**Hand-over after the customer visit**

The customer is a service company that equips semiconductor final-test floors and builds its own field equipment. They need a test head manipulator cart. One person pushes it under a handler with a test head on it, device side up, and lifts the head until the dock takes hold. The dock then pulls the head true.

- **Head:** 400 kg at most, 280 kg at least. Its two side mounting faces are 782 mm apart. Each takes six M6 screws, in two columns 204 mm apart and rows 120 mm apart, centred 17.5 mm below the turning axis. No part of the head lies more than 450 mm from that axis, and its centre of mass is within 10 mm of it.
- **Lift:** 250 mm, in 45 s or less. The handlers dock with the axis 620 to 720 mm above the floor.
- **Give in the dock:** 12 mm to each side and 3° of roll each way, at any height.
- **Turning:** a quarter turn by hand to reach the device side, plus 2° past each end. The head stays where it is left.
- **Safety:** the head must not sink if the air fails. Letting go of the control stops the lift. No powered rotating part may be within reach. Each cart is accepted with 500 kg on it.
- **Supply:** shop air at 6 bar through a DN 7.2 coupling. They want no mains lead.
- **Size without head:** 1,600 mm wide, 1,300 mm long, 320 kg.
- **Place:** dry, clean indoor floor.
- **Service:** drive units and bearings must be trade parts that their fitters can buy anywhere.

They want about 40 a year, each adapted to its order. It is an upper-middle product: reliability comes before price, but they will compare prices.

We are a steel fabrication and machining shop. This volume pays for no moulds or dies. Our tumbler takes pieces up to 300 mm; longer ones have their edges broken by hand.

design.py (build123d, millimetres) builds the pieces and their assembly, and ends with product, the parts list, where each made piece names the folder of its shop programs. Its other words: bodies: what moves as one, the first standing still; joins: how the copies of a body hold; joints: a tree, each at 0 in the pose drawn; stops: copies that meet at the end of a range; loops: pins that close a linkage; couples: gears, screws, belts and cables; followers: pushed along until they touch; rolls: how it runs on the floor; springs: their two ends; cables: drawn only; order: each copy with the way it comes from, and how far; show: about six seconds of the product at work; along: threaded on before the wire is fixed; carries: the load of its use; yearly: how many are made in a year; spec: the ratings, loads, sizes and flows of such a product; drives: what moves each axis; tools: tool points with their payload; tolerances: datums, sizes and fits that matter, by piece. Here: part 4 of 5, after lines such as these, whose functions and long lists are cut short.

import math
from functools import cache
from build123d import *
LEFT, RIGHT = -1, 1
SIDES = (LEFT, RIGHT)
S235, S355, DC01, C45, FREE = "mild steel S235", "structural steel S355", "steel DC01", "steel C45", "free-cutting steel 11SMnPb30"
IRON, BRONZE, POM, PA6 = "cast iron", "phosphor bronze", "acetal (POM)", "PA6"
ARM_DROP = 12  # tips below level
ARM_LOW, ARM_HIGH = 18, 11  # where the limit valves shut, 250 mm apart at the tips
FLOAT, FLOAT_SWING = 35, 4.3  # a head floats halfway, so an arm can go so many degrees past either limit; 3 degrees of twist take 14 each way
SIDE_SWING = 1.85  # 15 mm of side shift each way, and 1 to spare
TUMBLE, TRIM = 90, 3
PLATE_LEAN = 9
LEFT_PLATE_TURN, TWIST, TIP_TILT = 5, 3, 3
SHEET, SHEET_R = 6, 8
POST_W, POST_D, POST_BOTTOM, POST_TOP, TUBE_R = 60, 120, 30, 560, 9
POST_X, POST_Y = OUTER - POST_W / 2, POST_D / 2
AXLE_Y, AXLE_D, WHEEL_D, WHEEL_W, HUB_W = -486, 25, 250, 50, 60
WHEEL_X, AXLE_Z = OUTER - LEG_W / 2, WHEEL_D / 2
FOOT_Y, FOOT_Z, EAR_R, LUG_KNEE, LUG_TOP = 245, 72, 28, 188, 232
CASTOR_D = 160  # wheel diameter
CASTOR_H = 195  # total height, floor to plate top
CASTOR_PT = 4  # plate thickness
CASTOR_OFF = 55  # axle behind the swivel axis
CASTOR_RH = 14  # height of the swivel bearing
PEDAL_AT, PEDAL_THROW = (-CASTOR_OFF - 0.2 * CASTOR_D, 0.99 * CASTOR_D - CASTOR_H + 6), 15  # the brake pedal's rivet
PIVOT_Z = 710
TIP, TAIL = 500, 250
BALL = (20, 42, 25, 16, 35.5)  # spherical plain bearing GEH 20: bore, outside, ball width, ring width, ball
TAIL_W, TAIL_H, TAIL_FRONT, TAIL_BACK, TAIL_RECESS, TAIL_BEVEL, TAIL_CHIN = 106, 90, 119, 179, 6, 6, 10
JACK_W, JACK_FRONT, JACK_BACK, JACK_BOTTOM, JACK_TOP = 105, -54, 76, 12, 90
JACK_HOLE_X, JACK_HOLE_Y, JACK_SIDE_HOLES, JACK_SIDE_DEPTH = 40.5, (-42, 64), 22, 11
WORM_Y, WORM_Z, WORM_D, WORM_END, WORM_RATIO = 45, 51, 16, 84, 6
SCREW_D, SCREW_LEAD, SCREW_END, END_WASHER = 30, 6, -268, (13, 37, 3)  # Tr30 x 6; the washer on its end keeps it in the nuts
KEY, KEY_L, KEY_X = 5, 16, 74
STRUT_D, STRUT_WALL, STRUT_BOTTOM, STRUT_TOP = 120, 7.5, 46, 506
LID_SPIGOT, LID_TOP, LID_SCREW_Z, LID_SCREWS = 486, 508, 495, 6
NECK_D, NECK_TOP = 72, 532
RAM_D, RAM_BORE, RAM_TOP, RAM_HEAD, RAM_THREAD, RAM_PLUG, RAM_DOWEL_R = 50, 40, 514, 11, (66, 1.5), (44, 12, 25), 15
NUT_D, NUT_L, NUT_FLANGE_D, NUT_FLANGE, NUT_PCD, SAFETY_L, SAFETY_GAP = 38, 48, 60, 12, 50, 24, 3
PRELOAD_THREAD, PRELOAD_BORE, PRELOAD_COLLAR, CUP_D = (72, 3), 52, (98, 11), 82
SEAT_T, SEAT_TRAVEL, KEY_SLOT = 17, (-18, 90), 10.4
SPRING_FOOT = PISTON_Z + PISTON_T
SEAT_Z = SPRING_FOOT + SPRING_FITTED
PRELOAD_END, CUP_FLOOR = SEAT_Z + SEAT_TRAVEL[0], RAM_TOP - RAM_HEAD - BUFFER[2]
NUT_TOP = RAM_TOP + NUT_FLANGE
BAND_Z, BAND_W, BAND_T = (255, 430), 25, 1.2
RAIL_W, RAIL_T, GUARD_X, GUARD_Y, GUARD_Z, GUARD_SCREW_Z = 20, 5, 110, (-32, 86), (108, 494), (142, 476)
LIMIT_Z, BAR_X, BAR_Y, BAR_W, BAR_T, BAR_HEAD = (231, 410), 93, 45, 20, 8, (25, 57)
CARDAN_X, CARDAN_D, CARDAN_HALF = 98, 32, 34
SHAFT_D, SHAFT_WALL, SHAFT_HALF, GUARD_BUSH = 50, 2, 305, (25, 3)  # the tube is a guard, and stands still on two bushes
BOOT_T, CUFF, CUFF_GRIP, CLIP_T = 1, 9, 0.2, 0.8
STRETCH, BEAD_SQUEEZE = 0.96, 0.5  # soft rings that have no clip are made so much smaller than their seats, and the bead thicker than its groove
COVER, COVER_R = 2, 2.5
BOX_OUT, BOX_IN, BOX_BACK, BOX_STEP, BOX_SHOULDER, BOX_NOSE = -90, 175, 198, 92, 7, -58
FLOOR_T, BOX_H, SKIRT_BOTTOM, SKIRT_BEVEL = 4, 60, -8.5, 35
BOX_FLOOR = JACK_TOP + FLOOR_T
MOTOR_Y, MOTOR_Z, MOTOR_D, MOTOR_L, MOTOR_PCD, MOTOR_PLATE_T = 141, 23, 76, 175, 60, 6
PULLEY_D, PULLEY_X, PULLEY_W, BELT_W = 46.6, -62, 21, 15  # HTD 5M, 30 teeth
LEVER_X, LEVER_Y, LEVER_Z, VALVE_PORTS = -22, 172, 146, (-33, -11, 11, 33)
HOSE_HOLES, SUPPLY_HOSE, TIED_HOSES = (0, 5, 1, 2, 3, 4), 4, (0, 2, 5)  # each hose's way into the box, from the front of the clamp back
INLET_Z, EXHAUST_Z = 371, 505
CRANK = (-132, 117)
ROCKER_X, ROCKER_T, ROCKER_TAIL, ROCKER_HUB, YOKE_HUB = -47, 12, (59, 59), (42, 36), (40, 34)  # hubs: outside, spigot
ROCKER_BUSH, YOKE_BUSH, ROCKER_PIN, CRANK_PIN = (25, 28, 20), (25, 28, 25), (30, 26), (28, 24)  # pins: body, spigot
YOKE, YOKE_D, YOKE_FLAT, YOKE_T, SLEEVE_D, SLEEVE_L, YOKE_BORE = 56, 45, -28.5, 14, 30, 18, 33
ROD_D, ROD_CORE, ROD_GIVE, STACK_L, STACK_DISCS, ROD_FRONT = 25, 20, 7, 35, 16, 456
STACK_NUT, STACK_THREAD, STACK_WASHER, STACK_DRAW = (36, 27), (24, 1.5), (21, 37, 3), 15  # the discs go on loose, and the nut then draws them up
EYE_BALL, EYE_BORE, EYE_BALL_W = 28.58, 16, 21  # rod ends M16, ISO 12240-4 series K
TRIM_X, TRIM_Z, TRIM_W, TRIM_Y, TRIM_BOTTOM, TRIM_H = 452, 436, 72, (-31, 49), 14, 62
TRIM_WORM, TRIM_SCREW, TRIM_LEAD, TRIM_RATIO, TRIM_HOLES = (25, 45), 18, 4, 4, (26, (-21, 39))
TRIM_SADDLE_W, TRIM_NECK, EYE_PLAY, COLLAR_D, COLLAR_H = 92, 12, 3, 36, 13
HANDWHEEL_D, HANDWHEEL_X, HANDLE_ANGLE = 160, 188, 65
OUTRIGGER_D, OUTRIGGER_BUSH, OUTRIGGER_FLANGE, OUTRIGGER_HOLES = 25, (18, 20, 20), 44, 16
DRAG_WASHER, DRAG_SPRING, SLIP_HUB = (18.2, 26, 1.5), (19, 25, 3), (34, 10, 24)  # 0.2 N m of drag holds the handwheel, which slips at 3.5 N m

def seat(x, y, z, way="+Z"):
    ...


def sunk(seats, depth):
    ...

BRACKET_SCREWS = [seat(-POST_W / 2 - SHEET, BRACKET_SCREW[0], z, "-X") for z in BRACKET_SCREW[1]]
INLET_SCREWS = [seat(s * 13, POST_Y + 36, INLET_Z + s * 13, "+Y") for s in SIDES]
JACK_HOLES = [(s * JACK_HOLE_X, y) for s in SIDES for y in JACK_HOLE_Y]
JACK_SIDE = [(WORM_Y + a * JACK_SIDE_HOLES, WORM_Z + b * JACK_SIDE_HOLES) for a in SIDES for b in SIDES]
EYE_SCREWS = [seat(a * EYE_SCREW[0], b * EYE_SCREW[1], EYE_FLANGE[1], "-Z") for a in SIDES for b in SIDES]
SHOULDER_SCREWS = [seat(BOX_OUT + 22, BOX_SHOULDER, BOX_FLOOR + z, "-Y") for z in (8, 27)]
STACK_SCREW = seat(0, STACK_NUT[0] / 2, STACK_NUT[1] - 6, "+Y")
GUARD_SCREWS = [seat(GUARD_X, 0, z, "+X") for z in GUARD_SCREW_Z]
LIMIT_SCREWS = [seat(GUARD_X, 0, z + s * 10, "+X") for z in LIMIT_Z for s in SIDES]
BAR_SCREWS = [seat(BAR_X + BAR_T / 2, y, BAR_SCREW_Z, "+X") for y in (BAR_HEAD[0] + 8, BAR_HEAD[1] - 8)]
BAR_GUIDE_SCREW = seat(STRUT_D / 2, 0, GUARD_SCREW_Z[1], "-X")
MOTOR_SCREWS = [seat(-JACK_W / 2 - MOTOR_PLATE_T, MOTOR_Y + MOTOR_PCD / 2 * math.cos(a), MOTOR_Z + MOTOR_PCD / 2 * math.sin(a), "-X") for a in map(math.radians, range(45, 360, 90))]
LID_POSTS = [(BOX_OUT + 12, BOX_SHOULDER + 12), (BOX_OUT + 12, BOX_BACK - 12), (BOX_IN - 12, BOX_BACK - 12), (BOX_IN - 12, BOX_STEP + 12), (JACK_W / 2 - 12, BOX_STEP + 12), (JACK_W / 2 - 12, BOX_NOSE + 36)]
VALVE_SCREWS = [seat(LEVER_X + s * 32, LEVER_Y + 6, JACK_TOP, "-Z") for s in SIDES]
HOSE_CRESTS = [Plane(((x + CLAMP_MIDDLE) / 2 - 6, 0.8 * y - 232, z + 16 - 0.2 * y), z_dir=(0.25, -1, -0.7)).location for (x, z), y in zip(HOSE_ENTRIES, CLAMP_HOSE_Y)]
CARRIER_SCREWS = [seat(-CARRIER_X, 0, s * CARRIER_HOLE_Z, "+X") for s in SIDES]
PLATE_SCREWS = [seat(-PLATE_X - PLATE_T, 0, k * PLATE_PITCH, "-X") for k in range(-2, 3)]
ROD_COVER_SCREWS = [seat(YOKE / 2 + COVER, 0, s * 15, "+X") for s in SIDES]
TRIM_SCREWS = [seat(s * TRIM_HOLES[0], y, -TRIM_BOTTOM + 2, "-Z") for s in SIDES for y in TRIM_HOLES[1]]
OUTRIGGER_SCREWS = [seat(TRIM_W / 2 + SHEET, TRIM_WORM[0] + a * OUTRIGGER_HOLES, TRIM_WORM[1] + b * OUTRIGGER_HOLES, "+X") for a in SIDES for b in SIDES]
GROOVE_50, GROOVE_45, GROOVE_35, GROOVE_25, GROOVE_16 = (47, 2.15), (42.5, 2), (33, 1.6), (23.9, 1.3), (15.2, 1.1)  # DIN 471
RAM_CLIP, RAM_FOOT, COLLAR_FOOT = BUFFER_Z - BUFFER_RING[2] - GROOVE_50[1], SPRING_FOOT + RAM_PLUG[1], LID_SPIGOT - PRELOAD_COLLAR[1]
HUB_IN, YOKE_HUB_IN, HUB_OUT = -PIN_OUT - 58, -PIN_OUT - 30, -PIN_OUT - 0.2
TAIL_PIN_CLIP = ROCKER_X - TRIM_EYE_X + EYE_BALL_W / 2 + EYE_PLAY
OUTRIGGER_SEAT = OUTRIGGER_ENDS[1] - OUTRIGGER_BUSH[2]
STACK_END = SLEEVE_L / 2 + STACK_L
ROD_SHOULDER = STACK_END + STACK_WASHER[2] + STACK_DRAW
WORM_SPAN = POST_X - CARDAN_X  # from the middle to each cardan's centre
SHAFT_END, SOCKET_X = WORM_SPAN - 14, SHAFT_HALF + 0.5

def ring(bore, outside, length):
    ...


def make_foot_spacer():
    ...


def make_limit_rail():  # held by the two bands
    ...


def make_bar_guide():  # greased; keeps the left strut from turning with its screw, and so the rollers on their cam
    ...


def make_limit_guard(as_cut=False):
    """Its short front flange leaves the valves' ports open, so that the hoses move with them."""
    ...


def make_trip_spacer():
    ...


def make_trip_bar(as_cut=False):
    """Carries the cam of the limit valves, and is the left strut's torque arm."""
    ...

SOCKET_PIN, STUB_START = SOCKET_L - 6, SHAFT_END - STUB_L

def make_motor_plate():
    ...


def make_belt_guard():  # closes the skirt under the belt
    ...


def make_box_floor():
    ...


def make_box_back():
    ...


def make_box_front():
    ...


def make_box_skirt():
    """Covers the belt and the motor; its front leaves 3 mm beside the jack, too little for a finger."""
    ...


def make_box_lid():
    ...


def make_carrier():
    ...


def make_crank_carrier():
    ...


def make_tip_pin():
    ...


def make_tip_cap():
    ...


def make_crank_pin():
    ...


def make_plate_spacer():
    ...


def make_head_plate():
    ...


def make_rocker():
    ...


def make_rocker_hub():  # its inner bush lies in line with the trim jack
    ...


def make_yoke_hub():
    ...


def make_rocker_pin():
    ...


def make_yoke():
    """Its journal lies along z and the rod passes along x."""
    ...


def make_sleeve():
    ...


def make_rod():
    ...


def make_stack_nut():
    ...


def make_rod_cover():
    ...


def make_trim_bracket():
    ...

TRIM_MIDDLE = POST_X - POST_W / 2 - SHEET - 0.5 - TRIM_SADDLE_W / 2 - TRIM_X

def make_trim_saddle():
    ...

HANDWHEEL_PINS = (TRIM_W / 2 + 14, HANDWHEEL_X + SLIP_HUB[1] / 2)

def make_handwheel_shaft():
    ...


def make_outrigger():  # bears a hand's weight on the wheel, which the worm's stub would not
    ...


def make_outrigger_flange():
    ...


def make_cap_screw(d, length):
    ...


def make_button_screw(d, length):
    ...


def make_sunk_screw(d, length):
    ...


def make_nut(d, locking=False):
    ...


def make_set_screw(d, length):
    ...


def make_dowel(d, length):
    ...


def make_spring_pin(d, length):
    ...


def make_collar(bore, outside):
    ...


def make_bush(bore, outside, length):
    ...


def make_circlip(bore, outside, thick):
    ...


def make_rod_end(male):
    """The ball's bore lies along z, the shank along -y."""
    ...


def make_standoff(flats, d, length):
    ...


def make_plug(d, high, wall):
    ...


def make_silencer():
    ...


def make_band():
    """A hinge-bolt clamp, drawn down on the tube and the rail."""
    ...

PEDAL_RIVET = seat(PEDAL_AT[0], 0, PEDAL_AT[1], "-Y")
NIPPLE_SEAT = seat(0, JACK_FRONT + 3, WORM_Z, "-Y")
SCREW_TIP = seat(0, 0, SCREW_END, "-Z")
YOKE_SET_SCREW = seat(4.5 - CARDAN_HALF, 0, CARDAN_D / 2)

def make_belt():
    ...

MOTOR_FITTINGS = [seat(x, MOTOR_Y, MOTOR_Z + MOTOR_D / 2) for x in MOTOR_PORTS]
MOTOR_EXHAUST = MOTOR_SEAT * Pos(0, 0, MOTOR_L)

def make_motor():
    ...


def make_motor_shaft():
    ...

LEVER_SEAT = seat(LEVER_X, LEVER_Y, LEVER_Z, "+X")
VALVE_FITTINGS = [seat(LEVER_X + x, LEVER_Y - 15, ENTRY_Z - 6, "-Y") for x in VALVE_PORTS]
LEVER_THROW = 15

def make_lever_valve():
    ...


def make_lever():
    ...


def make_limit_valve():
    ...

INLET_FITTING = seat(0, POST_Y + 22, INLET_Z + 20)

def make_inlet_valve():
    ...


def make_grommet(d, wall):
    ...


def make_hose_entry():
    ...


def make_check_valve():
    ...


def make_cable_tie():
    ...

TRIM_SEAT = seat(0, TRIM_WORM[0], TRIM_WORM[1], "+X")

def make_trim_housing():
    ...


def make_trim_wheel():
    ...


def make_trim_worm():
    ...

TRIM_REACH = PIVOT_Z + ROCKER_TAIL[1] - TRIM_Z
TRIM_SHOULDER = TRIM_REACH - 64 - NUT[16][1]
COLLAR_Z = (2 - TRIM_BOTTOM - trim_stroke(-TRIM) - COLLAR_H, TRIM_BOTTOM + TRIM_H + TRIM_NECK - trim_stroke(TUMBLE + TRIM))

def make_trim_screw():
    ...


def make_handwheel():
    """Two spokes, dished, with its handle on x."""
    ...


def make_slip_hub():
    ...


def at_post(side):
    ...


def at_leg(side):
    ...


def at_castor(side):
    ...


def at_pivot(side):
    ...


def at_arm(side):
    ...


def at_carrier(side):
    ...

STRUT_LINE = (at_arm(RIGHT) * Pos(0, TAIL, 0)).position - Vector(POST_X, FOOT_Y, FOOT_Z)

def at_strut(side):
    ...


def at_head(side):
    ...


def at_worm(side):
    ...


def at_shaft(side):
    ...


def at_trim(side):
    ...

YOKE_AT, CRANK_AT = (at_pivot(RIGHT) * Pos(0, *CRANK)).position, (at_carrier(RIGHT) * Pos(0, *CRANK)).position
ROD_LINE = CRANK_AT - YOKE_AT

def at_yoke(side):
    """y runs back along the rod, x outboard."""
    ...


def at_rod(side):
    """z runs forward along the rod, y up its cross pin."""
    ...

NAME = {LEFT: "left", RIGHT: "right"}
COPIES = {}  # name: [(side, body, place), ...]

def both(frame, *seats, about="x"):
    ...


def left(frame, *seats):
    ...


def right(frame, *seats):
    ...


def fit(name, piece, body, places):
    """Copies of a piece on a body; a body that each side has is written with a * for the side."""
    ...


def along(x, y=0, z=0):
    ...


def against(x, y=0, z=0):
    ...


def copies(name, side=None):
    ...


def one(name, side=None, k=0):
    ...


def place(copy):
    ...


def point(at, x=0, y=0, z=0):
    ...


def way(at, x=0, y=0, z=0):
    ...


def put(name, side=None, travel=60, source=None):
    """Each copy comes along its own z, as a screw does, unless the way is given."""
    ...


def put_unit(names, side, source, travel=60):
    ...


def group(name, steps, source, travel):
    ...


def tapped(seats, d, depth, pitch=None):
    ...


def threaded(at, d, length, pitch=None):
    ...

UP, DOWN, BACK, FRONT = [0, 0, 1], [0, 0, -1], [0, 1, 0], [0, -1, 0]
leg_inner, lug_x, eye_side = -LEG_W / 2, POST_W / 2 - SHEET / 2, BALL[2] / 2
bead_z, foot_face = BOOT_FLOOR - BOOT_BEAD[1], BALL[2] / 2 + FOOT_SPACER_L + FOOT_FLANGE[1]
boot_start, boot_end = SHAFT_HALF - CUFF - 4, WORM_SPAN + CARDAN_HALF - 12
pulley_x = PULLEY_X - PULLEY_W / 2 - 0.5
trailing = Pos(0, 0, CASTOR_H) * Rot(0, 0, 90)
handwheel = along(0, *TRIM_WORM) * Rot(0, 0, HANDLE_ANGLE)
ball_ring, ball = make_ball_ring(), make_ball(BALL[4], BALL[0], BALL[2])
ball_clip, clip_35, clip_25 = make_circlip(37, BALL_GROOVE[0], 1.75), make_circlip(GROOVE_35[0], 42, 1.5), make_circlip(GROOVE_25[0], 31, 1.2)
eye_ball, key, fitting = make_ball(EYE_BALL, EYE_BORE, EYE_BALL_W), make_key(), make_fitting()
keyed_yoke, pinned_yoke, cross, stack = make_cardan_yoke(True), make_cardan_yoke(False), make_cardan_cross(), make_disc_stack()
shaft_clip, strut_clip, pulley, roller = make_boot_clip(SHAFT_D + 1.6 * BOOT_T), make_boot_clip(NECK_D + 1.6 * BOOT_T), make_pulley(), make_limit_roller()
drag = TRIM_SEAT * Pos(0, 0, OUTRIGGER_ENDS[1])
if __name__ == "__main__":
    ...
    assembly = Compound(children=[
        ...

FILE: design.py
        *fit("Eye screw", make_cap_screw(8, 30), "* strut", both(at_strut, *EYE_SCREWS)),  # Eye screw
        *fit("Foot ring", ball_ring, "* strut", both(at_strut, along(0))),  # Foot ring
        *fit("Foot circlip", ball_clip, "* strut", both(at_strut, along(BALL[3] / 2 + 0.05))),  # Foot circlip
        *fit("Foot ball", ball, "frame", both(at_post, along(0, FOOT_Y, FOOT_Z))),  # Foot ball
        *fit("Foot spacer", make_foot_spacer(), "frame", both(at_post, along(eye_side, FOOT_Y, FOOT_Z), against(-eye_side, FOOT_Y, FOOT_Z))),  # Foot spacer
        *fit("Foot bolt", make_cap_screw(20, 100), "frame", [(s, at_post(s) * along(foot_face, FOOT_Y, FOOT_Z)) for s in SIDES]),  # Foot bolt
        *fit("Foot nut", make_nut(20, locking=True), "frame", [(s, at_post(s) * against(-foot_face, FOOT_Y, FOOT_Z)) for s in SIDES]),  # Foot nut
        *fit("Limit rail", make_limit_rail(), "* strut", left(at_strut)),  # Limit rail
        *fit("Bar guide", make_bar_guide(), "* strut", left(at_strut)),  # Bar guide
        *fit("Bar guide screw", make_sunk_screw(5, 16), "* strut", left(at_strut, BAR_GUIDE_SCREW)),  # Bar guide screw
        *fit("Band", make_band(), "* strut", left(at_strut, *[Pos(0, 0, z) for z in BAND_Z])),  # Band
        *fit("Guard standoff", make_standoff(8, 5, GUARD_X - COVER - STRUT_D / 2 - RAIL_T), "* strut", left(at_strut, *sunk(GUARD_SCREWS[:1], GUARD_X - STRUT_D / 2 - RAIL_T))),  # Guard standoff
        *fit("Limit guard", make_limit_guard(), "* strut", left(at_strut)),  # Limit guard
        *fit("Guard screw", make_button_screw(5, 10), "* strut", left(at_strut, *GUARD_SCREWS)),  # Guard screw
        *fit("Limit valve", make_limit_valve(), "* strut", left(at_strut, *[Pos(0, 0, z) for z in LIMIT_Z])),  # Limit valve
        *fit("Limit screw", make_button_screw(4, 10), "* strut", left(at_strut, *LIMIT_SCREWS)),  # Limit screw
        *fit("Limit roller", roller, "top limit", left(at_strut, Pos(0, 0, LIMIT_Z[0]))),  # Limit roller
        *fit("Limit roller", roller, "bottom limit", left(at_strut, Pos(0, 0, LIMIT_Z[1]))),  # Limit roller
        *fit("Trip spacer", make_trip_spacer(), "* head", left(at_head)),  # Trip spacer
        *fit("Trip bar", make_trip_bar(), "* head", left(at_head)),  # Trip bar
        *fit("Trip screw", make_cap_screw(8, 55), "* head", left(at_head, *BAR_SCREWS)),  # Trip screw
        *fit("Motor plate", make_motor_plate(), "* head", left(at_head)),  # Motor plate
        *fit("Belt guard", make_belt_guard(), "* head", left(at_head)),  # Belt guard
        *fit("Motor plate screw", make_sunk_screw(6, 16), "* head", left(at_head, *[against(-JACK_W / 2 - MOTOR_PLATE_T, y, z) for y, z in JACK_SIDE])),  # Motor plate screw
        *fit("Air motor", make_motor(), "* head", left(at_head)),  # Air motor
        *fit("Motor screw", make_button_screw(6, 16), "* head", left(at_head, *MOTOR_SCREWS)),  # Motor screw
        *fit("Motor fitting", fitting, "* head", left(at_head, *MOTOR_FITTINGS)),  # Motor fitting
        *fit("Silencer", make_silencer(), "* head", left(at_head, MOTOR_EXHAUST)),  # Silencer
        *fit("Motor shaft", make_motor_shaft(), "motor", left(at_head, Pos(0, MOTOR_Y, MOTOR_Z))),  # Motor shaft
        *fit("Pulley", pulley, "motor", left(at_head, Pos(pulley_x, MOTOR_Y, MOTOR_Z))),  # Pulley
        *fit("Pulley", pulley, "left worm", left(at_worm, Pos(pulley_x, 0, 0))),  # Pulley
        *fit("Pulley key", key, "motor", left(at_head, Pos(-KEY_X, MOTOR_Y, MOTOR_Z))),  # Pulley key
        *fit("Pulley key", key, "left worm", left(at_worm, Pos(-KEY_X, 0, 0))),  # Pulley key
        *fit("Pulley set screw", make_set_screw(5, 10), "motor", left(at_head, Pos(pulley_x, MOTOR_Y, MOTOR_Z + WORM_D / 2 + 12))),  # Pulley set screw
        *fit("Pulley set screw", make_set_screw(5, 10), "left worm", left(at_worm, Pos(pulley_x, 0, WORM_D / 2 + 12))),  # Pulley set screw
        *fit("Belt", make_belt(), "* head", left(at_head, Pos(pulley_x, 0, 0))),  # Belt
        *fit("Box floor", make_box_floor(), "* head", left(at_head)),  # Box floor
        *fit("Box skirt", make_box_skirt(), "* head", left(at_head)),  # Box skirt
        *fit("Box back", make_box_back(), "* head", left(at_head)),  # Box back
        *fit("Box front", make_box_front(), "* head", left(at_head)),  # Box front
        *fit("Shoulder screw", make_button_screw(4, 6), "* head", left(at_head, *SHOULDER_SCREWS)),  # Shoulder screw
        *fit("Floor screw", make_button_screw(10, 16), "* head", left(at_head, *[Pos(x, y, BOX_FLOOR) for x, y in JACK_HOLES])),  # Floor screw
        *fit("Lid standoff", make_standoff(7, 4, BOX_H), "* head", left(at_head, *[Pos(x, y, BOX_FLOOR) for x, y in LID_POSTS])),  # Lid standoff
        *fit("Box lid", make_box_lid(), "* head", left(at_head)),  # Box lid
        *fit("Lid screw", make_button_screw(4, 8), "* head", left(at_head, *[Pos(x, y, BOX_FLOOR + BOX_H + COVER) for x, y in LID_POSTS])),  # Lid screw
        *fit("Skirt plug", make_plug(46, 12, COVER), "* head", left(at_head, against(BOX_OUT, WORM_Y + 2, WORM_Z))),  # Skirt plug
        *fit("Hose entry", make_hose_entry(), "* head", left(at_head)),  # Hose entry
        *fit("Lever valve", make_lever_valve(), "* head", left(at_head)),  # Lever valve
        *fit("Valve screw", make_cap_screw(5, 12), "* head", left(at_head, *VALVE_SCREWS)),  # Valve screw
        *fit("Valve fitting", fitting, "* head", left(at_head, *VALVE_FITTINGS)),  # Valve fitting
        *fit("Lever", make_lever(), "lever", left(at_head, Pos(LEVER_X, LEVER_Y, LEVER_Z))),  # Lever
        *fit("Inlet valve", make_inlet_valve(), "frame", left(at_post)),  # Inlet valve
        *fit("Inlet screw", make_cap_screw(5, 45), "frame", left(at_post, *INLET_SCREWS)),  # Inlet screw
        *fit("Inlet fitting", fitting, "frame", left(at_post, INLET_FITTING)),  # Inlet fitting
        *fit("Exhaust grommet", make_grommet(16, SHEET), "frame", left(at_post, seat(0, POST_Y, EXHAUST_Z, "+Y"))),  # Exhaust grommet
        *fit("Check valve", make_check_valve(), "* head", left(at_head, HOSE_CRESTS[SUPPLY_HOSE])),  # Check valve
        *fit("Cable tie", make_cable_tie(), "* head", left(at_head, *[HOSE_CRESTS[k] for k in TIED_HOSES])),  # Cable tie
        *fit("Carrier", make_carrier(), "* carrier", left(at_carrier, Rot(0, 0, 180))),  # Carrier
        *fit("Crank carrier", make_crank_carrier(), "* carrier", right(at_carrier)),  # Crank carrier
        *fit("Tip pin", make_tip_pin(), "* carrier", both(at_carrier, along(0))),  # Tip pin
        *fit("Tip ball", ball, "* carrier", both(at_carrier, along(0))),  # Tip ball
        *fit("Tip cap", make_tip_cap(), "* carrier", both(at_carrier, along(eye_side)) + right(at_carrier, along(EYE_BALL_W / 2, *CRANK))),  # Tip cap
        *fit("Tip cap screw", make_sunk_screw(8, 20), "* carrier", both(at_carrier, along(eye_side + 7)) + right(at_carrier, along(EYE_BALL_W / 2 + 7, *CRANK))),  # Tip cap screw
        *fit("Crank pin", make_crank_pin(), "* carrier", right(at_carrier, along(0, *CRANK))),  # Crank pin
        *fit("Crank ball", eye_ball, "* carrier", right(at_carrier, along(0, *CRANK))),  # Crank ball
        *fit("Plate spacer", make_plate_spacer(), "* carrier", both(at_carrier, about="y")),  # Plate spacer
        *fit("Carrier screw", make_sunk_screw(10, 30), "* carrier", both(at_carrier, *CARRIER_SCREWS)),  # Carrier screw
        *fit("Head plate", make_head_plate(), "* carrier", both(at_carrier, about="y")),  # Head plate
        *fit("Plate screw", make_sunk_screw(8, 30), "* carrier", both(at_carrier, *PLATE_SCREWS)),  # Plate screw
        *fit("Rocker", make_rocker(), "rocker", right(at_pivot)),  # Rocker
        *fit("Rocker hub", make_rocker_hub(), "rocker", right(at_pivot, along(0))),  # Rocker hub
        *fit("Yoke hub", make_yoke_hub(), "rocker", right(at_pivot, along(0, *CRANK))),  # Yoke hub
        *fit("Rocker bush", make_bush(*ROCKER_BUSH), "rocker", right(at_pivot, against(HUB_IN + 2 + ROCKER_BUSH[2]), along(HUB_OUT - 2 - ROCKER_BUSH[2]))),  # Rocker bush
        *fit("Yoke bush", make_bush(*YOKE_BUSH), "rocker", right(at_pivot, along(YOKE_HUB_IN + 2, *CRANK))),  # Yoke bush
        *fit("Rocker circlip", clip_25, "right swivel", right(at_pivot, along(HUB_IN - 1.45))),  # Rocker circlip
        *fit("Rocker pin", make_rocker_pin(), "rocker", right(at_pivot, against(ROCKER_X, *ROCKER_TAIL))),  # Rocker pin
        *fit("Eye circlip", make_circlip(GROOVE_16[0], 20.5, 1), "rocker", right(at_pivot, against(ROCKER_X - TAIL_PIN_CLIP - 0.05, *ROCKER_TAIL))),  # Eye circlip
        *fit("Yoke", make_yoke(), "yoke", right(at_yoke, along(0))),  # Yoke
        *fit("Yoke circlip", clip_25, "yoke", right(at_yoke, along(YOKE_HUB_IN - 1.45))),  # Yoke circlip
        *fit("Rod cover", make_rod_cover(), "yoke", right(at_yoke)),  # Rod cover
        *fit("Rod cover screw", make_button_screw(4, 8), "yoke", right(at_yoke, *ROD_COVER_SCREWS)),  # Rod cover screw
        *fit("Sleeve", make_sleeve(), "sleeve", right(at_rod)),  # Sleeve
        *fit("Sleeve pin", make_dowel(8, YOKE_D), "sleeve", right(at_rod, seat(0, -YOKE_D / 2, 0, "+Y"))),  # Sleeve pin
        *fit("Rod", make_rod(), "rod", right(at_rod)),  # Rod
        *fit("Disc stack", stack, "sleeve", right(at_rod, seat(0, 0, SLEEVE_L / 2), seat(0, 0, -SLEEVE_L / 2, "-Z"))),  # Disc stack
        *fit("Stack washer", ring(*STACK_WASHER), "rod", right(at_rod, Pos(0, 0, STACK_END))),  # Stack washer
        *fit("Stack nut", make_stack_nut(), "rod", right(at_rod, Pos(0, 0, STACK_END + STACK_WASHER[2]))),  # Stack nut
        *fit("Stack set screw", make_set_screw(5, 6), "rod", right(at_rod, Pos(0, 0, STACK_END + STACK_WASHER[2]) * STACK_SCREW)),  # Stack set screw
        *fit("Rod washer", ring(8.4, 24, 2), "rod", right(at_rod, seat(0, 0, -STACK_END, "-Z"))),  # Rod washer
        *fit("Rod screw", make_button_screw(8, 16), "rod", right(at_rod, seat(0, 0, -STACK_END - 2, "-Z"))),  # Rod screw
        *fit("Rod nut", make_nut(16), "rod", right(at_rod, Pos(0, 0, ROD_FRONT))),  # Rod nut
        *fit("Rod end", make_rod_end(True), "rod", right(at_rod, Pos(0, 0, ROD_LINE.length) * along(0))),  # Rod end
        *fit("Trim bracket", make_trim_bracket(), "frame", right(at_post)),  # Trim bracket
        *fit("Bracket screw", make_cap_screw(6, 12), "frame", right(at_post, *BRACKET_SCREWS)),  # Bracket screw
        *fit("Trim saddle", make_trim_saddle(), "trim jack", right(at_trim)),  # Trim saddle
        *fit("Trim trunnion", make_dowel(10, 26), "trim jack", right(at_trim, along(TRIM_MIDDLE + TRIM_SADDLE_W / 2 - 20), against(TRIM_MIDDLE - TRIM_SADDLE_W / 2 + 20))),  # Trim trunnion
        *fit("Trim housing", make_trim_housing(), "trim jack", right(at_trim)),  # Trim housing
        *fit("Trim bolt", make_cap_screw(8, 35), "trim jack", right(at_trim, *TRIM_SCREWS)),  # Trim bolt
        *fit("Outrigger flange", make_outrigger_flange(), "trim jack", right(at_trim)),  # Outrigger flange
        *fit("Outrigger", make_outrigger(), "trim jack", right(at_trim, TRIM_SEAT)),  # Outrigger
        *fit("Outrigger bush", make_bush(OUTRIGGER_BUSH[0] + 0.06, *OUTRIGGER_BUSH[1:]), "trim jack", right(at_trim, TRIM_SEAT * Pos(0, 0, OUTRIGGER_SEAT))),  # Outrigger bush
        *fit("Outrigger screw", make_cap_screw(5, 16), "trim jack", right(at_trim, *OUTRIGGER_SCREWS)),  # Outrigger screw
        *fit("Drag washer", ring(*DRAG_WASHER), "trim jack", right(at_trim, drag, drag * Pos(0, 0, DRAG_WASHER[2] + DRAG_SPRING[2]))),  # Drag washer
        *fit("Drag spring", ring(*DRAG_SPRING), "trim jack", right(at_trim, drag * Pos(0, 0, DRAG_WASHER[2]))),  # Drag spring
        *fit("Trim wheel", make_trim_wheel(), "trim wheel", right(at_trim)),  # Trim wheel
        *fit("Trim worm", make_trim_worm(), "handwheel", right(at_trim, handwheel)),  # Trim worm
        *fit("Handwheel shaft", make_handwheel_shaft(), "handwheel", right(at_trim, handwheel)),  # Handwheel shaft
        *fit("Handwheel", make_handwheel(), "handwheel", right(at_trim, handwheel * Pos(0, 0, HANDWHEEL_X))),  # Handwheel
        *fit("Slip hub", make_slip_hub(), "handwheel", right(at_trim, handwheel * Pos(0, 0, HANDWHEEL_X))),  # Slip hub
        *fit("Worm pin", make_spring_pin(4, 16), "handwheel", right(at_trim, handwheel * seat(0, -8, HANDWHEEL_PINS[0], "+Y"))),  # Worm pin
        *fit("Handwheel pin", make_spring_pin(4, 32), "handwheel", right(at_trim, handwheel * seat(0, -16, HANDWHEEL_PINS[1], "+Y"))),  # Handwheel pin
        *fit("Trim screw", make_trim_screw(), "trim screw", right(at_trim)),  # Trim screw
        *fit("Stop collar", make_collar(TRIM_SCREW, COLLAR_D), "trim screw", right(at_trim, *[Pos(0, 0, z) for z in COLLAR_Z])),  # Stop collar
        *fit("Trim nut", make_nut(16), "trim screw", right(at_trim, Pos(0, 0, TRIM_SHOULDER))),  # Trim nut
        *fit("Trim eye", make_rod_end(False), "trim screw", right(at_trim, along(0, 0, TRIM_REACH))),  # Trim eye
        *fit("Trim ball", eye_ball, "trim ball", right(at_trim, along(0, 0, TRIM_REACH))),  # Trim ball
    ])

    # ------------------------------------------------------------ pieces
    GREY, BLUE, MATT, BLACK, ZINC = "#b9bbc0 paint", "#1552a0 paint", "#1c1c1e paint", "blackened steel", "zinc steel"
    made = {
        (S235, GREY): "Beam tray, Beam saddle, Post foot, Left leg shell, Right leg shell, Leg cheek, Leg filler, Toe guard, Lug plate, Lug cover, Left deck, Right deck, Deck rib, Trim bracket",
        (S355, GREY): "Beam, Left post, Right post, Post cap",
        (S235, BLUE): "Left arm shell, Right arm shell, Left arm wall, Right arm wall, Strut tube, Strut base, Box floor",
        (S355, BLUE): "Tail spindle",
        (DC01, BLUE): "Limit guard, Box skirt, Box back, Box front, Box lid, Rod cover",
        (S235, "black paint"): "Top plate, Shaft tube",
        (S235, BLACK): "Limit rail, Bar guide, Motor plate, Trim saddle, Trip spacer, Outrigger, Outrigger flange",
        (DC01, BLACK): "Belt guard",
        (S355, BLACK): "Tip block, Tail block, Cheek, Jack saddle, Foot eye, Strut lid, Ram, Ram plug, Nut cap, Preload cap, Piston, Rocker, Rocker hub, Yoke hub, Rocker pin, Trip bar",
        (C45, BLACK): "Swivel, Yoke, Rod, Shaft bar, Shaft socket, Shaft stub, Handwheel shaft, Preload screw",
        (FREE, BLACK): "Stop sleeve, Boot collar, Stack nut",
        (IRON, "cast iron"): "Spring seat",
        (C45, ZINC): "Left pivot pin, Right pivot pin, Shear pin, Pivot flange",
        (S355, ZINC): "Carrier, Crank carrier, Tip pin, Crank pin, Axle, Axle flag",
        (FREE, ZINC): "Hub spacer, Wheel spacer, Foot spacer, Tip cap",
        (BRONZE, "bronze"): "Sleeve",
        (S235, MATT): "Head plate, Plate spacer",
        (POM, "black plastic"): "Hose clamp, Guard bush",
        (PA6, "#ecebe4 plastic"): "Wheel",
        ("spring steel", BLACK): "Float spring",
    }
    standard = {  # steel screws go in with medium thread locker, and dowels with retaining compound
        "ISO7089 M8": "Top plate washer", "ISO7089 M20": "Stack washer", "ISO4032 M8": "Top plate nut", "ISO7040 M20": "Foot nut", "ISO4035 M16": "Rod nut, Trim nut",
        "ISO4017 M16x160": "Draw bolt", "ISO4762 M5x12": "Valve screw", "ISO4762 M5x16": "Outrigger screw", "ISO4762 M5x45": "Inlet screw", "ISO4762 M6x8": "Piston key, Seat key",
        "ISO4762 M6x12": "Bracket screw", "ISO4762 M6x16": "Worm cap screw, Collar screw", "ISO4762 M8x20": "Tip screw", "ISO4762 M8x30": "Eye screw", "ISO4762 M8x35": "Trim bolt",
        "ISO4762 M8x55": "Trip screw", "ISO4762 M10x25": "Castor bolt", "ISO4762 M10x35": "Jack bolt", "ISO4762 M12x25": "End screw", "ISO4762 M20x100": "Foot bolt",
        "ISO7380 M4x6": "Shoulder screw", "ISO7380 M4x8": "Lid screw, Rod cover screw", "ISO7380 M4x10": "Limit screw", "ISO7380 M5x10": "Guard screw", "ISO7380 M6x8": "Under screw", "ISO7380 M6x12": "Flag screw",
        "ISO7380 M6x16": "Motor screw", "ISO7380 M8x8": "Top screw", "ISO7380 M8x16": "Rod screw, Strut screw", "ISO7380 M10x16": "Floor screw", "ISO7380 M10x20": "Axle screw, Shear pin screw",
        "ISO10642 M5x12": "Flange screw", "ISO10642 M5x16": "Bar guide screw", "ISO10642 M5x35": "Clamp screw", "ISO10642 M6x16": "Motor plate screw", "ISO10642 M6x20": "Cap screw",
        "ISO10642 M8x20": "Tip cap screw", "ISO10642 M8x30": "Cheek screw, Plate screw", "ISO10642 M10x30": "Carrier screw",
        "ISO4026 M4x4": "Trunnion set screw", "ISO4026 M5x6": "Cardan set screw, Stack set screw", "ISO4026 M5x10": "Pulley set screw", "ISO4026 M5x20": "Preload set screw", "ISO4026 M8x40": "Top plate stud",
        "ISO2338 5x16": "Nut dowel", "ISO2338 5x30": "Plunge pin", "ISO2338 6x20": "Piston dowel", "ISO2338 8x45": "Sleeve pin", "ISO2338 10x26": "Trim trunnion, Cheek dowel", "ISO2338 16x35": "Trunnion", "BEARING 6205": "Wheel bearing",
    }
    pieces = {name: {"folder": name.lower().replace(" ", "_"), "material": material, "finish": finish} for (material, finish), names in made.items() for name in names.split(", ")}
    pieces |= {name: {"bought": size, "finish": BLACK if name == "Cap screw" else ZINC if size.startswith("ISO") and "2338" not in size else "steel"} for size, names in standard.items() for name in names.split(", ")}
    for (d, pitch), (male, top, length), (female, mouth, depth) in (
        (RAM_THREAD, ("Ram", RAM_TOP, RAM_HEAD), ("Nut cap", RAM_TOP, RAM_HEAD)),
        (PRELOAD_THREAD, ("Preload screw", COLLAR_FOOT - 5, COLLAR_FOOT - 5 - PRELOAD_END), ("Spring seat", SEAT_Z + SEAT_T, SEAT_T)),
        (STACK_THREAD, ("Rod", ROD_SHOULDER + STACK_NUT[1], STACK_NUT[1]), ("Stack nut", STACK_NUT[1], STACK_NUT[1])),
    ):
        pieces[male]["threads"], pieces[female]["threads"] = threaded(Pos(0, 0, top), d, length, pitch), tapped([Pos(0, 0, mouth)], d, depth, pitch)

    def buy(what, material, finish, **parts):
        """Parts of one bought unit, each with its grams, or with its grams and what else differs."""
        for name, more in parts.items():
            grams, more = more if isinstance(more, tuple) else (more, {})
            pieces[name.replace("_", " ")] = {"bought": what, "material": material, "finish": finish, "grams": grams, **more}

    STEEL, G18, G14 = {"material": "steel", "finish": "steel"}, (9.73, 0.907), (13.16, 1.337)
    buy("swivel castor with brake on wheel and swivel, 160 x 40 nylon, plate 140 x 110, 300 kg", "zinc steel", ZINC, Castor_plate=723, Castor_fork=1087, Castor_pedal=109, Castor_wheel=(540, {"material": "PA6", "finish": "#e4e1d2 plastic"}))
    buy("worm gearbox screw jack 25 kN, 6:1, rotating Tr30x6 screw", "cast iron", "black paint",
        Jack_housing=(4300, {"threads": tapped([seat(x, y, z, w) for x, y in JACK_HOLES for z, w in ((JACK_BOTTOM, "-Z"), (JACK_TOP, "+Z"))], 10, 13) + tapped([seat(s * JACK_W / 2, y, z, (s, 0, 0)) for s in SIDES for y, z in JACK_SIDE], 6, JACK_SIDE_DEPTH) + tapped([NIPPLE_SEAT], 6, 8)}),
        Jack_worm=(420, STEEL), Jack_screw=(2100, {**STEEL, "threads": threaded(Pos(0, 0, JACK_BOTTOM), SCREW_D, JACK_BOTTOM - SCREW_END, SCREW_LEAD) + tapped([SCREW_TIP], 12, 26)}),
        Jack_thrust_bearing=(80, STEEL), Jack_worm_bearing=(65, STEEL), Jack_nipple=(2, {"material": "zinc steel", "finish": ZINC, "threads": threaded(Location(), 6, 5)}))
    buy("flange nut Tr30x6 with safety catch nut, bronze", "bronze", "bronze", Jack_nut=(355, {"threads": tapped([Pos(0, 0, NUT_TOP)], SCREW_D, NUT_L, SCREW_LEAD)}), Safety_nut=95)
    buy("drive-in flush grease nipple DIN 3405, 6 mm", "zinc steel", ZINC, Nut_nipple=0.6)
    buy("worm gearbox screw jack 5 kN, 4:1, travelling Tr18x4 lead screw", "cast iron", "black paint", Trim_housing=(1300, {"threads": tapped(sunk(TRIM_SCREWS, 2 * TRIM_BOTTOM - 2), 8, 13) + tapped(sunk(OUTRIGGER_SCREWS, SHEET), 5, 11)}),
        Trim_worm=(110, STEEL), Trim_wheel=(160, {"material": "bronze", "finish": "bronze"}), Trim_screw=(530, {**STEEL, "threads": threaded(Pos(0, 0, TRIM_REACH - 40), 16, TRIM_REACH - 38 - TRIM_SHOULDER)}))
    buy("threaded clamp collar Tr18x4, 36 x 13", "steel", BLACK, Stop_collar=75)
    buy("clamp collar 16 x 34 x 13", "steel", BLACK, Shaft_collar=68)
    buy("shaft cap for the 25 kN screw jack", "PA6", "black plastic", Worm_cap=40)
    buy("cardan joint DIN 808 G 32 x 68, bore 16", "steel", BLACK, Cardan_hub=(120, {"threads": tapped([YOKE_SET_SCREW], 5, CARDAN_D / 2 - 10.3)}), Cardan_cross=40, Cardan_fork=120)
    buy("reversible vane air motor with planetary gearbox and spring-applied, air-released brake with hand release, 6 bar, 250 W, 300 rpm, 8 N m", "aluminium", "aluminium",
        Air_motor=(3000, {"threads": tapped(sunk(MOTOR_SCREWS, MOTOR_PLATE_T), 6, 12) + tapped(MOTOR_FITTINGS, G18[0], 9, G18[1]) + tapped([MOTOR_EXHAUST], G14[0], 11, G14[1])}), Motor_shaft=(130, STEEL))
    buy("exhaust silencer G1/4, sintered bronze", "brass", "brass", Silencer=(18, {"threads": threaded(Location(), G14[0], 8, G14[1])}))
    buy("timing pulley HTD 5M, 30 teeth, 15 mm belt, bore 16 with keyway", "aluminium", "aluminium", Pulley=(85, {"threads": tapped([Pos(0, 0, PULLEY_D / 2)], 5, PULLEY_D / 2 - 10.3)}))
    buy("timing belt HTD 5M, 15 wide, endless, 350 long, 70 teeth", "rubber CR", "black rubber", Belt=20)
    buy("parallel key DIN 6885 B 5 x 5 x 16", "steel", "steel", Cardan_key=3)
    buy("parallel key DIN 6885 B 5 x 5 x 16", "steel", "steel", Pulley_key=3)
    buy("hand lever valve 4/3, spring centred, closed centre, G1/8, 700 l/min, 10 bar", "aluminium", "aluminium",
        Lever_valve=(260, {"threads": tapped(VALVE_FITTINGS, G18[0], 9, G18[1]) + tapped(sunk(VALVE_SCREWS, FLOOR_T), 5, 10)}), Lever=(30, {"material": "steel", "finish": "black plastic"}))
    buy("roller plunger valve 2/2, normally open, with bypass check, 8 mm push-in, 700 l/min, 10 bar", "aluminium", MATT,
        Limit_valve=(190, {"threads": tapped([along(GUARD_X - COVER, 0, s * 10) for s in SIDES], 4, 9)}), Limit_roller=(12, STEEL))
    buy("shut-off valve 3/2 with filter, lockable regulator and coupling plug DN 7.2, 10 bar", "aluminium", MATT, Inlet_valve=(190, {"threads": tapped([INLET_FITTING], G18[0], 9, G18[1])}))
    for name in ("Motor_fitting", "Valve_fitting", "Inlet_fitting"):
        buy("push-in pneumatic fitting G1/8, 8 mm tube, straight, 10 bar", "brass", "nickel", **{name: (16, {"threads": threaded(Location(), G18[0], 6, G18[1])})})
    buy("spherical plain bearing GEH 20, 20 x 42 x 25, PTFE lined", "bearing steel", BLACK, Tip_ring=75, Tip_ball=(75, {"finish": "chrome"}), Foot_ring=75, Foot_ball=(75, {"finish": "chrome"}))
    buy("spherical joint head, ball bore 16, M16 stud, 23 kN", "zinc steel", ZINC, Rod_end=(132, {"threads": threaded(seat(0, -26, 0, "+Y"), 16, 40)}), Crank_ball=(53, {"finish": "chrome"}))
    buy("spherical joint head, ball bore 16, M16 socket, 28 kN", "zinc steel", ZINC, Trim_eye=(160, {"threads": tapped([seat(0, -64, 0, "-Y")], 16, 28)}), Trim_ball=(53, {"finish": "chrome"}))
    lined = "mild steel strip with sintered bronze and PTFE lining"
    buy("axial ball bearing 35 x 52 x 12, 19.9 kN", "bearing steel", "steel", Swivel_bearing=52, Swivel_race=32)
    buy("needle roller bearing NKI 45/25, 45 x 62 x 25", "bearing steel", "steel", Tail_bearing=150, Tail_race=73)
    buy("thrust bearing washer LS 4565, 45 x 65 x 3", "bearing steel", "steel", Tail_ring=40)
    buy("support washer DIN 988, 50 x 62 x 3", "hardened steel", BLACK, Buffer_ring=25)
    buy("polyurethane buffer ring for a 50 mm rod, 66 x 4, 90 Shore A", "TPU", "#c8a45a plastic", Float_buffer=7)
    buy("polyurethane buffer ring for a 42 mm spigot, 56 x 6, 90 Shore A", "TPU", "#c8a45a plastic", Stop_buffer=8)
    buy("composite thrust washer 52 x 78 x 2", lined, "tin-plated steel", Tail_washer=41)
    buy("wrapped bush 35 x 39 x 30", lined, "tin-plated steel", Swivel_bush=53)
    buy("wrapped bush 25 x 28 x 12", lined, "tin-plated steel", Pivot_bush=12)
    buy("composite thrust washer 32 x 54 x 1.5", lined, "tin-plated steel", Thrust_washer=17)
    buy("wrapped bush 18 x 20 x 20", lined, "tin-plated steel", Outrigger_bush=9)
    buy("wrapped bush 50 x 55 x 40", lined, "tin-plated steel", Ram_bush=125)
    buy("wrapped bush 25 x 28 x 20", lined, "tin-plated steel", Rocker_bush=19)
    buy("wrapped bush 25 x 28 x 25", lined, "tin-plated steel", Yoke_bush=24)
    buy("sintered bronze bush 16 x 22 x 12", "sintered bronze", "bronze", Trunnion_bush=14)
    for size, name, grams in (("4 x 16", "Worm_pin", 1), ("4 x 32", "Handwheel_pin", 2), ("5 x 30", "Socket_pin", 3), ("5 x 32", "Cardan_pin", 3)):
        buy(f"slotted spring pin ISO 8752 {size}, heavy duty", "spring steel", BLACK, **{name: grams})
    for what, grams, names in (("shaft circlip DIN 471 50 x 2", 10, "Ram_circlip"), ("shaft circlip DIN 471 45 x 1.75", 8, "Tail_circlip"), ("shaft circlip DIN 471 35 x 1.5", 4, "Swivel_circlip"),
                               ("shaft circlip DIN 471 25 x 1.2", 2, "Rocker_circlip Yoke_circlip"), ("shaft circlip DIN 471 16 x 1", 1, "Eye_circlip"), ("bore circlip DIN 472 42 x 1.75", 5, "Tip_circlip Foot_circlip")):
        for name in names.split():
            buy(what, "spring steel", BLACK, **{name: (grams, {"flexible": True})})
    buy("disc spring stack, 16 x DIN 2093 B 40 x 20.4 x 1.5 in series, 42.4 free", "spring steel", BLACK, Disc_stack=175)
    buy("bellows 62 x 96, 8 folds, 25 to 190 long", "rubber NBR", "black rubber", Strut_boot=55, Boot_bead=2)  # boot and bead are one moulding
    buy("bellows 50 x 82, 5 folds", "rubber NBR", "black rubber", Shaft_boot=61, Hub_cuff=2, Tube_cuff=2)
    for what, names in (("worm-drive hose clip 40-60 x 7", "Tube_clip Hub_clip"), ("worm-drive hose clip 60-80 x 7", "Boot_clip")):
        for name in names.split():
            buy(what, "stainless steel", "steel", **{name: 16})
    buy("hinge-bolt band clamp 121-130 x 25", "zinc steel", ZINC, Band=150)
    buy("hole plug 50 mm, flat head 57", "PA6", "black plastic", Post_plug=6)
    buy("hole plug 46 mm, domed head 53", "PA6", "black plastic", Skirt_plug=9)
    buy("rubber grommet for a 16 mm hole, 16 x 8, 6 mm panel", "rubber EPDM", "black rubber", Exhaust_grommet=2)
    buy("cable entry plate 76 x 36, 6 ways", "TPE", "black rubber", Hose_entry=22)
    buy("in-line check valve, 8 mm push-in, 10 bar", "PBT-GF30", "black plastic", Check_valve=4)
    buy("cable tie 3.6 x 100, cut off", "PA6", "black plastic", Cable_tie=(0.3, {"flexible": True}))
    for size, name, grams in ((12, "End_washer", 22), (10, "Shear_pin_washer", 12), (8, "Rod_washer", 6)):
        buy(f"large washer ISO 7093 M{size}", "zinc steel", ZINC, **{name: grams})
    buy("spacer sleeve 5.3 x 10 x 10", "aluminium", "aluminium", Clamp_spacer=2)
    for name, d, length, grams in (("Guard_standoff", 5, GUARD_X - COVER - STRUT_D / 2 - RAIL_T, 17), ("Lid_standoff", 4, BOX_H, 19)):
        buy(f"hexagon standoff M{d} x {length:.0f}, male-female", "zinc steel", ZINC, **{name: (grams, {"threads": threaded(Location(), d, d) + tapped([Pos(0, 0, length)], d, 12)})})
    buy("two-spoke handwheel 160 with revolving handle and a slip hub set to 3.5 N m, bore 14", "PA6-GF30", "black plastic", Handwheel=360, Slip_hub=(100, STEEL))
    buy("friction washer 18 x 26 x 1.5", "phenolic laminate", "#5a3a22 plastic", Drag_washer=1)
    buy("wave spring 19 x 25, 100 N at 3 mm", "spring steel", BLACK, Drag_spring=2)

    # ------------------------------------------------------------ bodies and joins
    bodies = {"frame": []}
    for name, records in COPIES.items():
        for copy, (_, body, _) in zip(copies(name), records):
            bodies.setdefault(body, []).append(copy)

    def joined(how, first, second, side=None):
        """Each copy of the first with the nearest copy of the second on its side."""
        middle = lambda copy: place(copy).position
        return [[c, min(copies(second, s), key=lambda d: (middle(d) - middle(c)).length), how] for s in (SIDES if side is None else (side,)) if copies(second, s) for c in copies(first, s)]

    joins = [[one("Beam", s), one(name), "weld"] for s in SIDES for name in ("Beam tray", "Beam saddle")]
    for s in SIDES:
        Post, Shell, Deck, ArmShell, ArmWall = (f"{NAME[s].title()} {name}" for name in ("post", "leg shell", "deck", "arm shell", "arm wall"))
        welds = [("Beam", Post), ("Post foot", Post), ("Post cap", Post), (Shell, Post), ("Leg cheek", "Beam"), ("Leg cheek", Shell), ("Leg filler", "Leg cheek"), ("Leg filler", Shell), ("Leg filler", Post), ("Toe guard", Shell), ("Toe guard", "Leg cheek"), ("Lug plate", Post), ("Lug plate", "Lug cover"), ("Lug cover", Post),
                 ("Deck rib", "Beam"), ("Deck rib", Deck), (ArmWall, ArmShell), ("Tail spindle", ArmWall), ("Tail spindle", ArmShell), ("Strut base", "Strut tube"), ("Ram plug", "Ram")]
        joins += [j for a, b in welds for j in joined("weld", a, b, s)] + joined("snap", "Post plug", Post, s)
    joins += [[one("Tip pin", LEFT), one("Carrier"), "weld"], [one("Tip pin", RIGHT), one("Crank carrier"), "weld"]]

    for how, pairs in {
        "weld": [("Axle", "Axle flag"), ("Outrigger", "Outrigger flange"), ("Belt guard", "Motor plate"), ("Box skirt", "Box floor"), ("Box back", "Box floor"), ("Box front", "Box floor"), ("Crank pin", "Crank carrier"), ("Rocker hub", "Rocker"), ("Yoke hub", "Rocker"), ("Rocker pin", "Rocker")],
        "press": [("Wheel bearing", "Wheel"), ("Swivel bush", "Post cap"), ("Pivot bush", "Pivot flange"), ("Outrigger bush", "Outrigger"), ("Tip ring", "Tip block"), ("Tail bearing", "Tail block"), ("Tail race", "Tail spindle"),
                  ("Cheek dowel", "Tail block"), ("Trunnion", "Jack saddle"), ("Cardan pin", "Cardan fork"), ("Plunge pin", "Shaft socket"), ("Socket pin", "Shaft socket"), ("Ram bush", "Preload screw"), ("Foot ring", "Foot eye"),
                  ("Piston dowel", "Piston"), ("Nut dowel", "Ram"), ("Float buffer", "Ram"), ("Nut nipple", "Nut cap"), ("Stop sleeve", "Jack saddle"), ("Stop buffer", "Stop sleeve"), ("Yoke bush", "Yoke hub"),
                  ("Rocker bush", "Rocker hub"), ("Sleeve pin", "Sleeve"), ("Trim trunnion", "Trim saddle"), ("Worm pin", "Handwheel shaft"), ("Handwheel pin", "Handwheel shaft")],
        "snap": [("Swivel circlip", "Swivel"), ("Tail circlip", "Tail spindle"), ("Ram circlip", "Ram"), ("Tip circlip", "Tip block"), ("Foot circlip", "Foot eye"), ("Rocker circlip", "Right pivot pin"), ("Eye circlip", "Rocker pin"), ("Yoke circlip", "Yoke"),
                 ("Skirt plug", "Box skirt"), ("Exhaust grommet", "Left post"), ("Hose entry", "Box front")],
        "clamp": [("Stop collar", "Trim screw"), ("Band", "Strut tube"), ("Band", "Limit rail"), ("Tube clip", "Tube cuff"), ("Hub clip", "Hub cuff"), ("Boot clip", "Strut boot"), ("Shaft collar", "Shaft bar")],
        "glue": [("Thrust washer", "Swivel"), ("Tail washer", "Tail block")],
    }.items():
        joins += [j for a, b in pairs for j in joined(how, a, b)]
    joins += [[bush, cheek, "press"] for bush, cheek in zip(copies("Trunnion bush"), copies("Cheek"))]
    joins += [[bush, one("Shaft tube"), "press"] for bush in copies("Guard bush")]
    # The cuffs are stretched over their seats, and it is the clips that hold them
    joins += joined("press", "Boot bead", "Stop sleeve") + joined("press", "Strut boot", "Nut cap") + joined("press", "Hub cuff", "Boot collar") + [[cuff, one("Shaft tube"), "press"] for cuff in copies("Tube cuff")]

    # ------------------------------------------------------------ joints
    def joint(name, kind, on, moves, at, axis, span=None, **more):
        return {"name": name, "type": kind, "on": on, "moves": moves, "at": point(at), "axis": way(at, *axis), **({"range": list(span)} if span else {}), **more}

    X, Y, Z, MINUS_X = (1, 0, 0), (0, 1, 0), (0, 0, 1), (-1, 0, 0)
    joints, loops, couples, springs, stops = [], [], [], [], []
    for s in SIDES:
        n = NAME[s]
        joints += [
            joint(f"{n} wheel", "hinge", "frame", f"{n} wheel", at_leg(s) * Pos(0, AXLE_Y, AXLE_Z), X),
            joint(f"{n} castor", "hinge", "frame", f"{n} castor", at_castor(s) * Pos(0, 0, CASTOR_H - CASTOR_PT - CASTOR_RH), Z),
            joint(f"{n} castor wheel", "hinge", f"{n} castor", f"{n} castor wheel", at_castor(s) * Pos(0, -CASTOR_OFF, CASTOR_D / 2), X),
            joint(f"{n} pedal", "hinge", f"{n} castor", f"{n} pedal", at_castor(s) * trailing * PEDAL_RIVET, Z, (0, PEDAL_THROW), holds_by=[one("Castor pedal", s), one("Castor fork", s)]),
            joint(f"{n} side shift", "hinge", "frame", f"{n} swivel", at_post(s) * Pos(0, 0, POST_TOP), Z, (-SIDE_SWING, SIDE_SWING), holds_by="hand"),
            joint("lift" if s == LEFT else "right lift", "hinge", f"{n} swivel", f"{n} arm", at_arm(s), MINUS_X, (ARM_DROP - ARM_LOW, ARM_DROP + ARM_HIGH) if s == LEFT else None),
            joint(f"{n} tail roll", "hinge", f"{n} arm", f"{n} tail", at_arm(s) * Pos(0, (TAIL_FRONT + TAIL_BACK) / 2, 0), Y),
            joint(f"{n} trunnion", "hinge", f"{n} tail", f"{n} head", at_head(s), X),
            joint(f"{n} screw", "hinge", f"{n} head", f"{n} screw", at_head(s) * Pos(0, 0, WORM_Z), Z),
            joint(f"{n} worm", "hinge", f"{n} head", f"{n} worm", at_worm(s), X),
            joint(f"{n} stroke", "slide", f"{n} head", f"{n} ram", at_strut(s) * Pos(0, 0, RAM_TOP), Z),
            joint(f"{n} float", "slide", f"{n} ram", f"{n} strut", at_strut(s) * Pos(0, 0, LID_SPIGOT), (0, 0, -1), (0, FLOAT)),
            joint(f"{n} seat", "slide", f"{n} strut", f"{n} seat", at_strut(s) * Pos(0, 0, SEAT_Z + SEAT_T / 2), Z, SEAT_TRAVEL, holds_by=[one("Spring seat", s), one("Preload screw", s)]),
            joint(f"{n} preload", "hinge", f"{n} strut", f"{n} preload", at_strut(s) * Pos(0, 0, LID_SCREW_Z), Z),
            # The tip balls let the head twist. Theta is steered on the castors, about the front axle, which lies under the head.
            joint(f"{n} tip", "ball", f"{n} arm", f"{n} carrier", at_carrier(s), X, range={"tilt": [-TIP_TILT, TIP_TILT], "lean": sorted((0, -s * (PLATE_LEAN + TWIST)))}),
        ]
        loops += [{"between": [f"{n} strut", "frame"], "type": "ball", "at": point(at_strut(s)), "axis": [1, 0, 0]}]
        stops += [{"joint": f"{n} float", "at": at, "between": [buffer, one("Preload screw", s)]} for at, buffer in zip((0, FLOAT), copies("Float buffer", s))]
        stops += [{"joint": f"{n} seat", "at": at, "between": [one("Seat key", s), one("Strut tube", s)]} for at in SEAT_TRAVEL]
        couples += [{"follows": f"{n} preload", "drive": f"{n} seat", "ratio": -360 / PRELOAD_THREAD[1], "between": [one("Preload screw", s), one("Spring seat", s)]}]
        springs += [{"copy": one("Float spring", s), "from": [f"{n} ram", point(at_strut(s), z=SPRING_FOOT)], "to": [f"{n} seat", point(at_strut(s), z=SEAT_Z)]},
                    {"copy": one("Strut boot", s), "from": [f"{n} ram", point(at_strut(s), z=NECK_TOP)], "to": [f"{n} head", point(at_head(s), z=bead_z - BEAD_SQUEEZE / 2)]},
                    {"copy": one("Shaft boot", s), "from": ["guard", point(at_shaft(s), s * (boot_start + CUFF - 1))], "to": [f"{n} head", point(at_shaft(s), s * (boot_end - CUFF + 1))]}]
    couples += [
        {"follows": "left screw", "drive": "left stroke", "ratio": -360 / SCREW_LEAD, "between": [one("Jack screw", LEFT), one("Jack nut", LEFT)]},
        {"follows": "left worm", "drive": "left screw", "ratio": WORM_RATIO, "between": [one("Jack worm", LEFT), one("Jack screw", LEFT)], "unit": True},
        {"follows": "right worm", "drive": "left worm", "ratio": 1, "between": [one("Cardan hub", RIGHT), one("Cardan hub", LEFT)]},  # no teeth: a shaft with two cardan joints in phase
        {"follows": "right screw", "drive": "right worm", "ratio": 1 / WORM_RATIO, "between": [one("Jack screw", RIGHT), one("Jack worm", RIGHT)], "unit": True},
        {"follows": "right stroke", "drive": "right screw", "ratio": -SCREW_LEAD / 360, "between": [one("Jack nut", RIGHT), one("Jack screw", RIGHT)]},
        {"follows": "motor", "drive": "left worm", "between": copies("Pulley"), "belt": one("Belt")},
        {"follows": "trim wheel", "drive": "trim stroke", "ratio": -360 / TRIM_LEAD, "between": [one("Trim wheel"), one("Trim screw")], "unit": True},
        {"follows": "handwheel", "drive": "trim wheel", "ratio": TRIM_RATIO, "between": [one("Trim worm"), one("Trim wheel")], "unit": True},
    ]
    left_cardan, right_cardan = (at_shaft(s) * Pos(s * WORM_SPAN, 0, 0) for s in SIDES)
    joints += [
        joint("motor", "hinge", "left head", "motor", at_head(LEFT) * Pos(-JACK_W / 2, MOTOR_Y, MOTOR_Z), X),
        joint("lever", "hinge", "left head", "lever", at_head(LEFT) * LEVER_SEAT, Z, (-LEVER_THROW, LEVER_THROW), holds_by="hand"),
        joint("left cardan yaw", "hinge", "left worm", "left cross", left_cardan, Z),
        joint("left cardan pitch", "hinge", "left cross", "left shaft", left_cardan, Y),
        joint("plunge", "slide", "left shaft", "right shaft", at_shaft(RIGHT) * Pos(SOCKET_X + SOCKET_PIN, 0, 0), X),
        joint("guard yaw", "hinge", "left head", "left boot", left_cardan, Z, flexes=one("Shaft boot", LEFT)),
        joint("guard pitch", "hinge", "left boot", "guard", left_cardan, Y, flexes=one("Shaft boot", LEFT)),
        joint("right cardan pitch", "hinge", "right shaft", "right cross", right_cardan, Y),
        *[joint(f"{name} limit", "slide", "left strut", f"{name} limit", at_strut(LEFT) * Pos(BAR_X, 8, z), (0, -1, 0), (0, 4)) for name, z in zip(("top", "bottom"), LIMIT_Z)],
        joint("tumble", "hinge", "right swivel", "rocker", at_pivot(RIGHT) * Pos(ROCKER_X, 0, 0), MINUS_X, (-TRIM, TUMBLE + TRIM), holds_by=[one("Trim screw"), one("Trim wheel")]),
        joint("yoke", "hinge", "rocker", "yoke", at_yoke(RIGHT) * Pos(ROCKER_X, 0, 0), X),
        joint("sleeve", "hinge", "yoke", "sleeve", at_rod(RIGHT), Y),
        joint("tumble float", "slide", "sleeve", "rod", at_rod(RIGHT), Z, (-ROD_GIVE, ROD_GIVE)),
        joint("trim eye", "slide", "rocker", "trim ball", at_trim(RIGHT) * Pos(0, 0, TRIM_REACH), X),
        joint("trim rock", "hinge", "frame", "trim jack", at_trim(RIGHT), X),
        joint("trim stroke", "slide", "trim jack", "trim screw", at_trim(RIGHT) * Pos(0, 0, TRIM_WORM[1]), Z),
        joint("trim wheel", "hinge", "trim jack", "trim wheel", at_trim(RIGHT) * Pos(0, 0, TRIM_WORM[1]), Z),
        joint("handwheel", "hinge", "trim jack", "handwheel", at_trim(RIGHT) * TRIM_SEAT, Z),
    ]
    rest = {name: 0 for name in ("lift", "tumble", "tumble float", "left side shift", "right side shift", "left float", "right float", "right tip.tilt", "right tip.lean")}
    top_stroke = STRUT_LINE.length - (PIVOT_Z - FOOT_Z - TAIL * math.sin(math.radians(ARM_HIGH))) + FLOAT / 2
    for j in joints:
        if j["name"] in rest or j["name"] == "right tip":
            j["after"] = {name: value for name, value in rest.items() if not name.startswith(j["name"] + ".") and name != j["name"]}
        if j["name"] == "right float":
            j["after"]["lift"] = ARM_DROP - ARM_LOW
        if j["name"] == "tumble":
            j["after"] |= {"lift": ARM_DROP - ARM_LOW, "right float": FLOAT / 2}
        if j["name"] == "left float":
            j["after"] = {name: value for name, value in j["after"].items() if name != "lift"} | {"left stroke": round(top_stroke), "tumble": -TRIM}
    loops += [
        {"between": ["right cross", "right worm"], "at": point(right_cardan), "axis": way(right_cardan, *Z)},
        {"between": ["guard", "left shaft"], "at": point(at_shaft(LEFT), GUARD_BUSH[0] / 2 - SHAFT_HALF), "axis": [1, 0, 0]},
        {"between": ["rod", "right carrier"], "type": "ball", "at": point(Pos(CRANK_AT)), "axis": [1, 0, 0]},
        {"between": ["trim screw", "trim ball"], "type": "ball", "at": point(at_trim(RIGHT), z=TRIM_REACH), "axis": [1, 0, 0]},
    ]
    stops += [{"joint": "tumble", "at": at, "between": [collar, one(name)]} for at, collar, name in zip((-TRIM, TUMBLE + TRIM), copies("Stop collar"), ("Trim saddle", "Trim housing"))]
    stops += [{"joint": "tumble float", "at": a * ROD_GIVE, "between": [one("Rod"), one("Sleeve pin")]} for a in SIDES]
    springs += [{"copy": c, "from": ["sleeve", point(place(c))], "to": ["rod", point(place(c), z=STACK_L)]} for c in copies("Disc stack")]

    # ------------------------------------------------------------ order of assembly
    def out(s):
        return [s, 0, 0]

    def ball_unit(eye, kind, s):
        return put(eye, s) + put_unit([f"{kind} ring", f"{kind} ball"], s, out(s)) + put(f"{kind} circlip", s, 30)

    order = put("Beam tray") + put("Beam", None, 130, UP) + put("Beam saddle", None, 100, UP)
    for s in SIDES:
        N = NAME[s].title()
        order += group(f"{NAME[s]} post", put(f"{N} post", s) + put("Post foot", s, 20, DOWN) + put("Post cap", s, 50, UP) + put("Cap screw", s), out(s), 60) + put("Leg cheek", s, 60, FRONT) + put("Leg filler", s, 60, FRONT) + put(f"{N} leg shell", s, 100, out(s)) + put("Toe guard", s, 60, FRONT)
        order += put("Lug plate", s, 60, BACK) + put("Lug cover", s) + put("Deck rib", s, 120, UP) + put(f"{N} deck", s, 60, UP)
    struts = {}
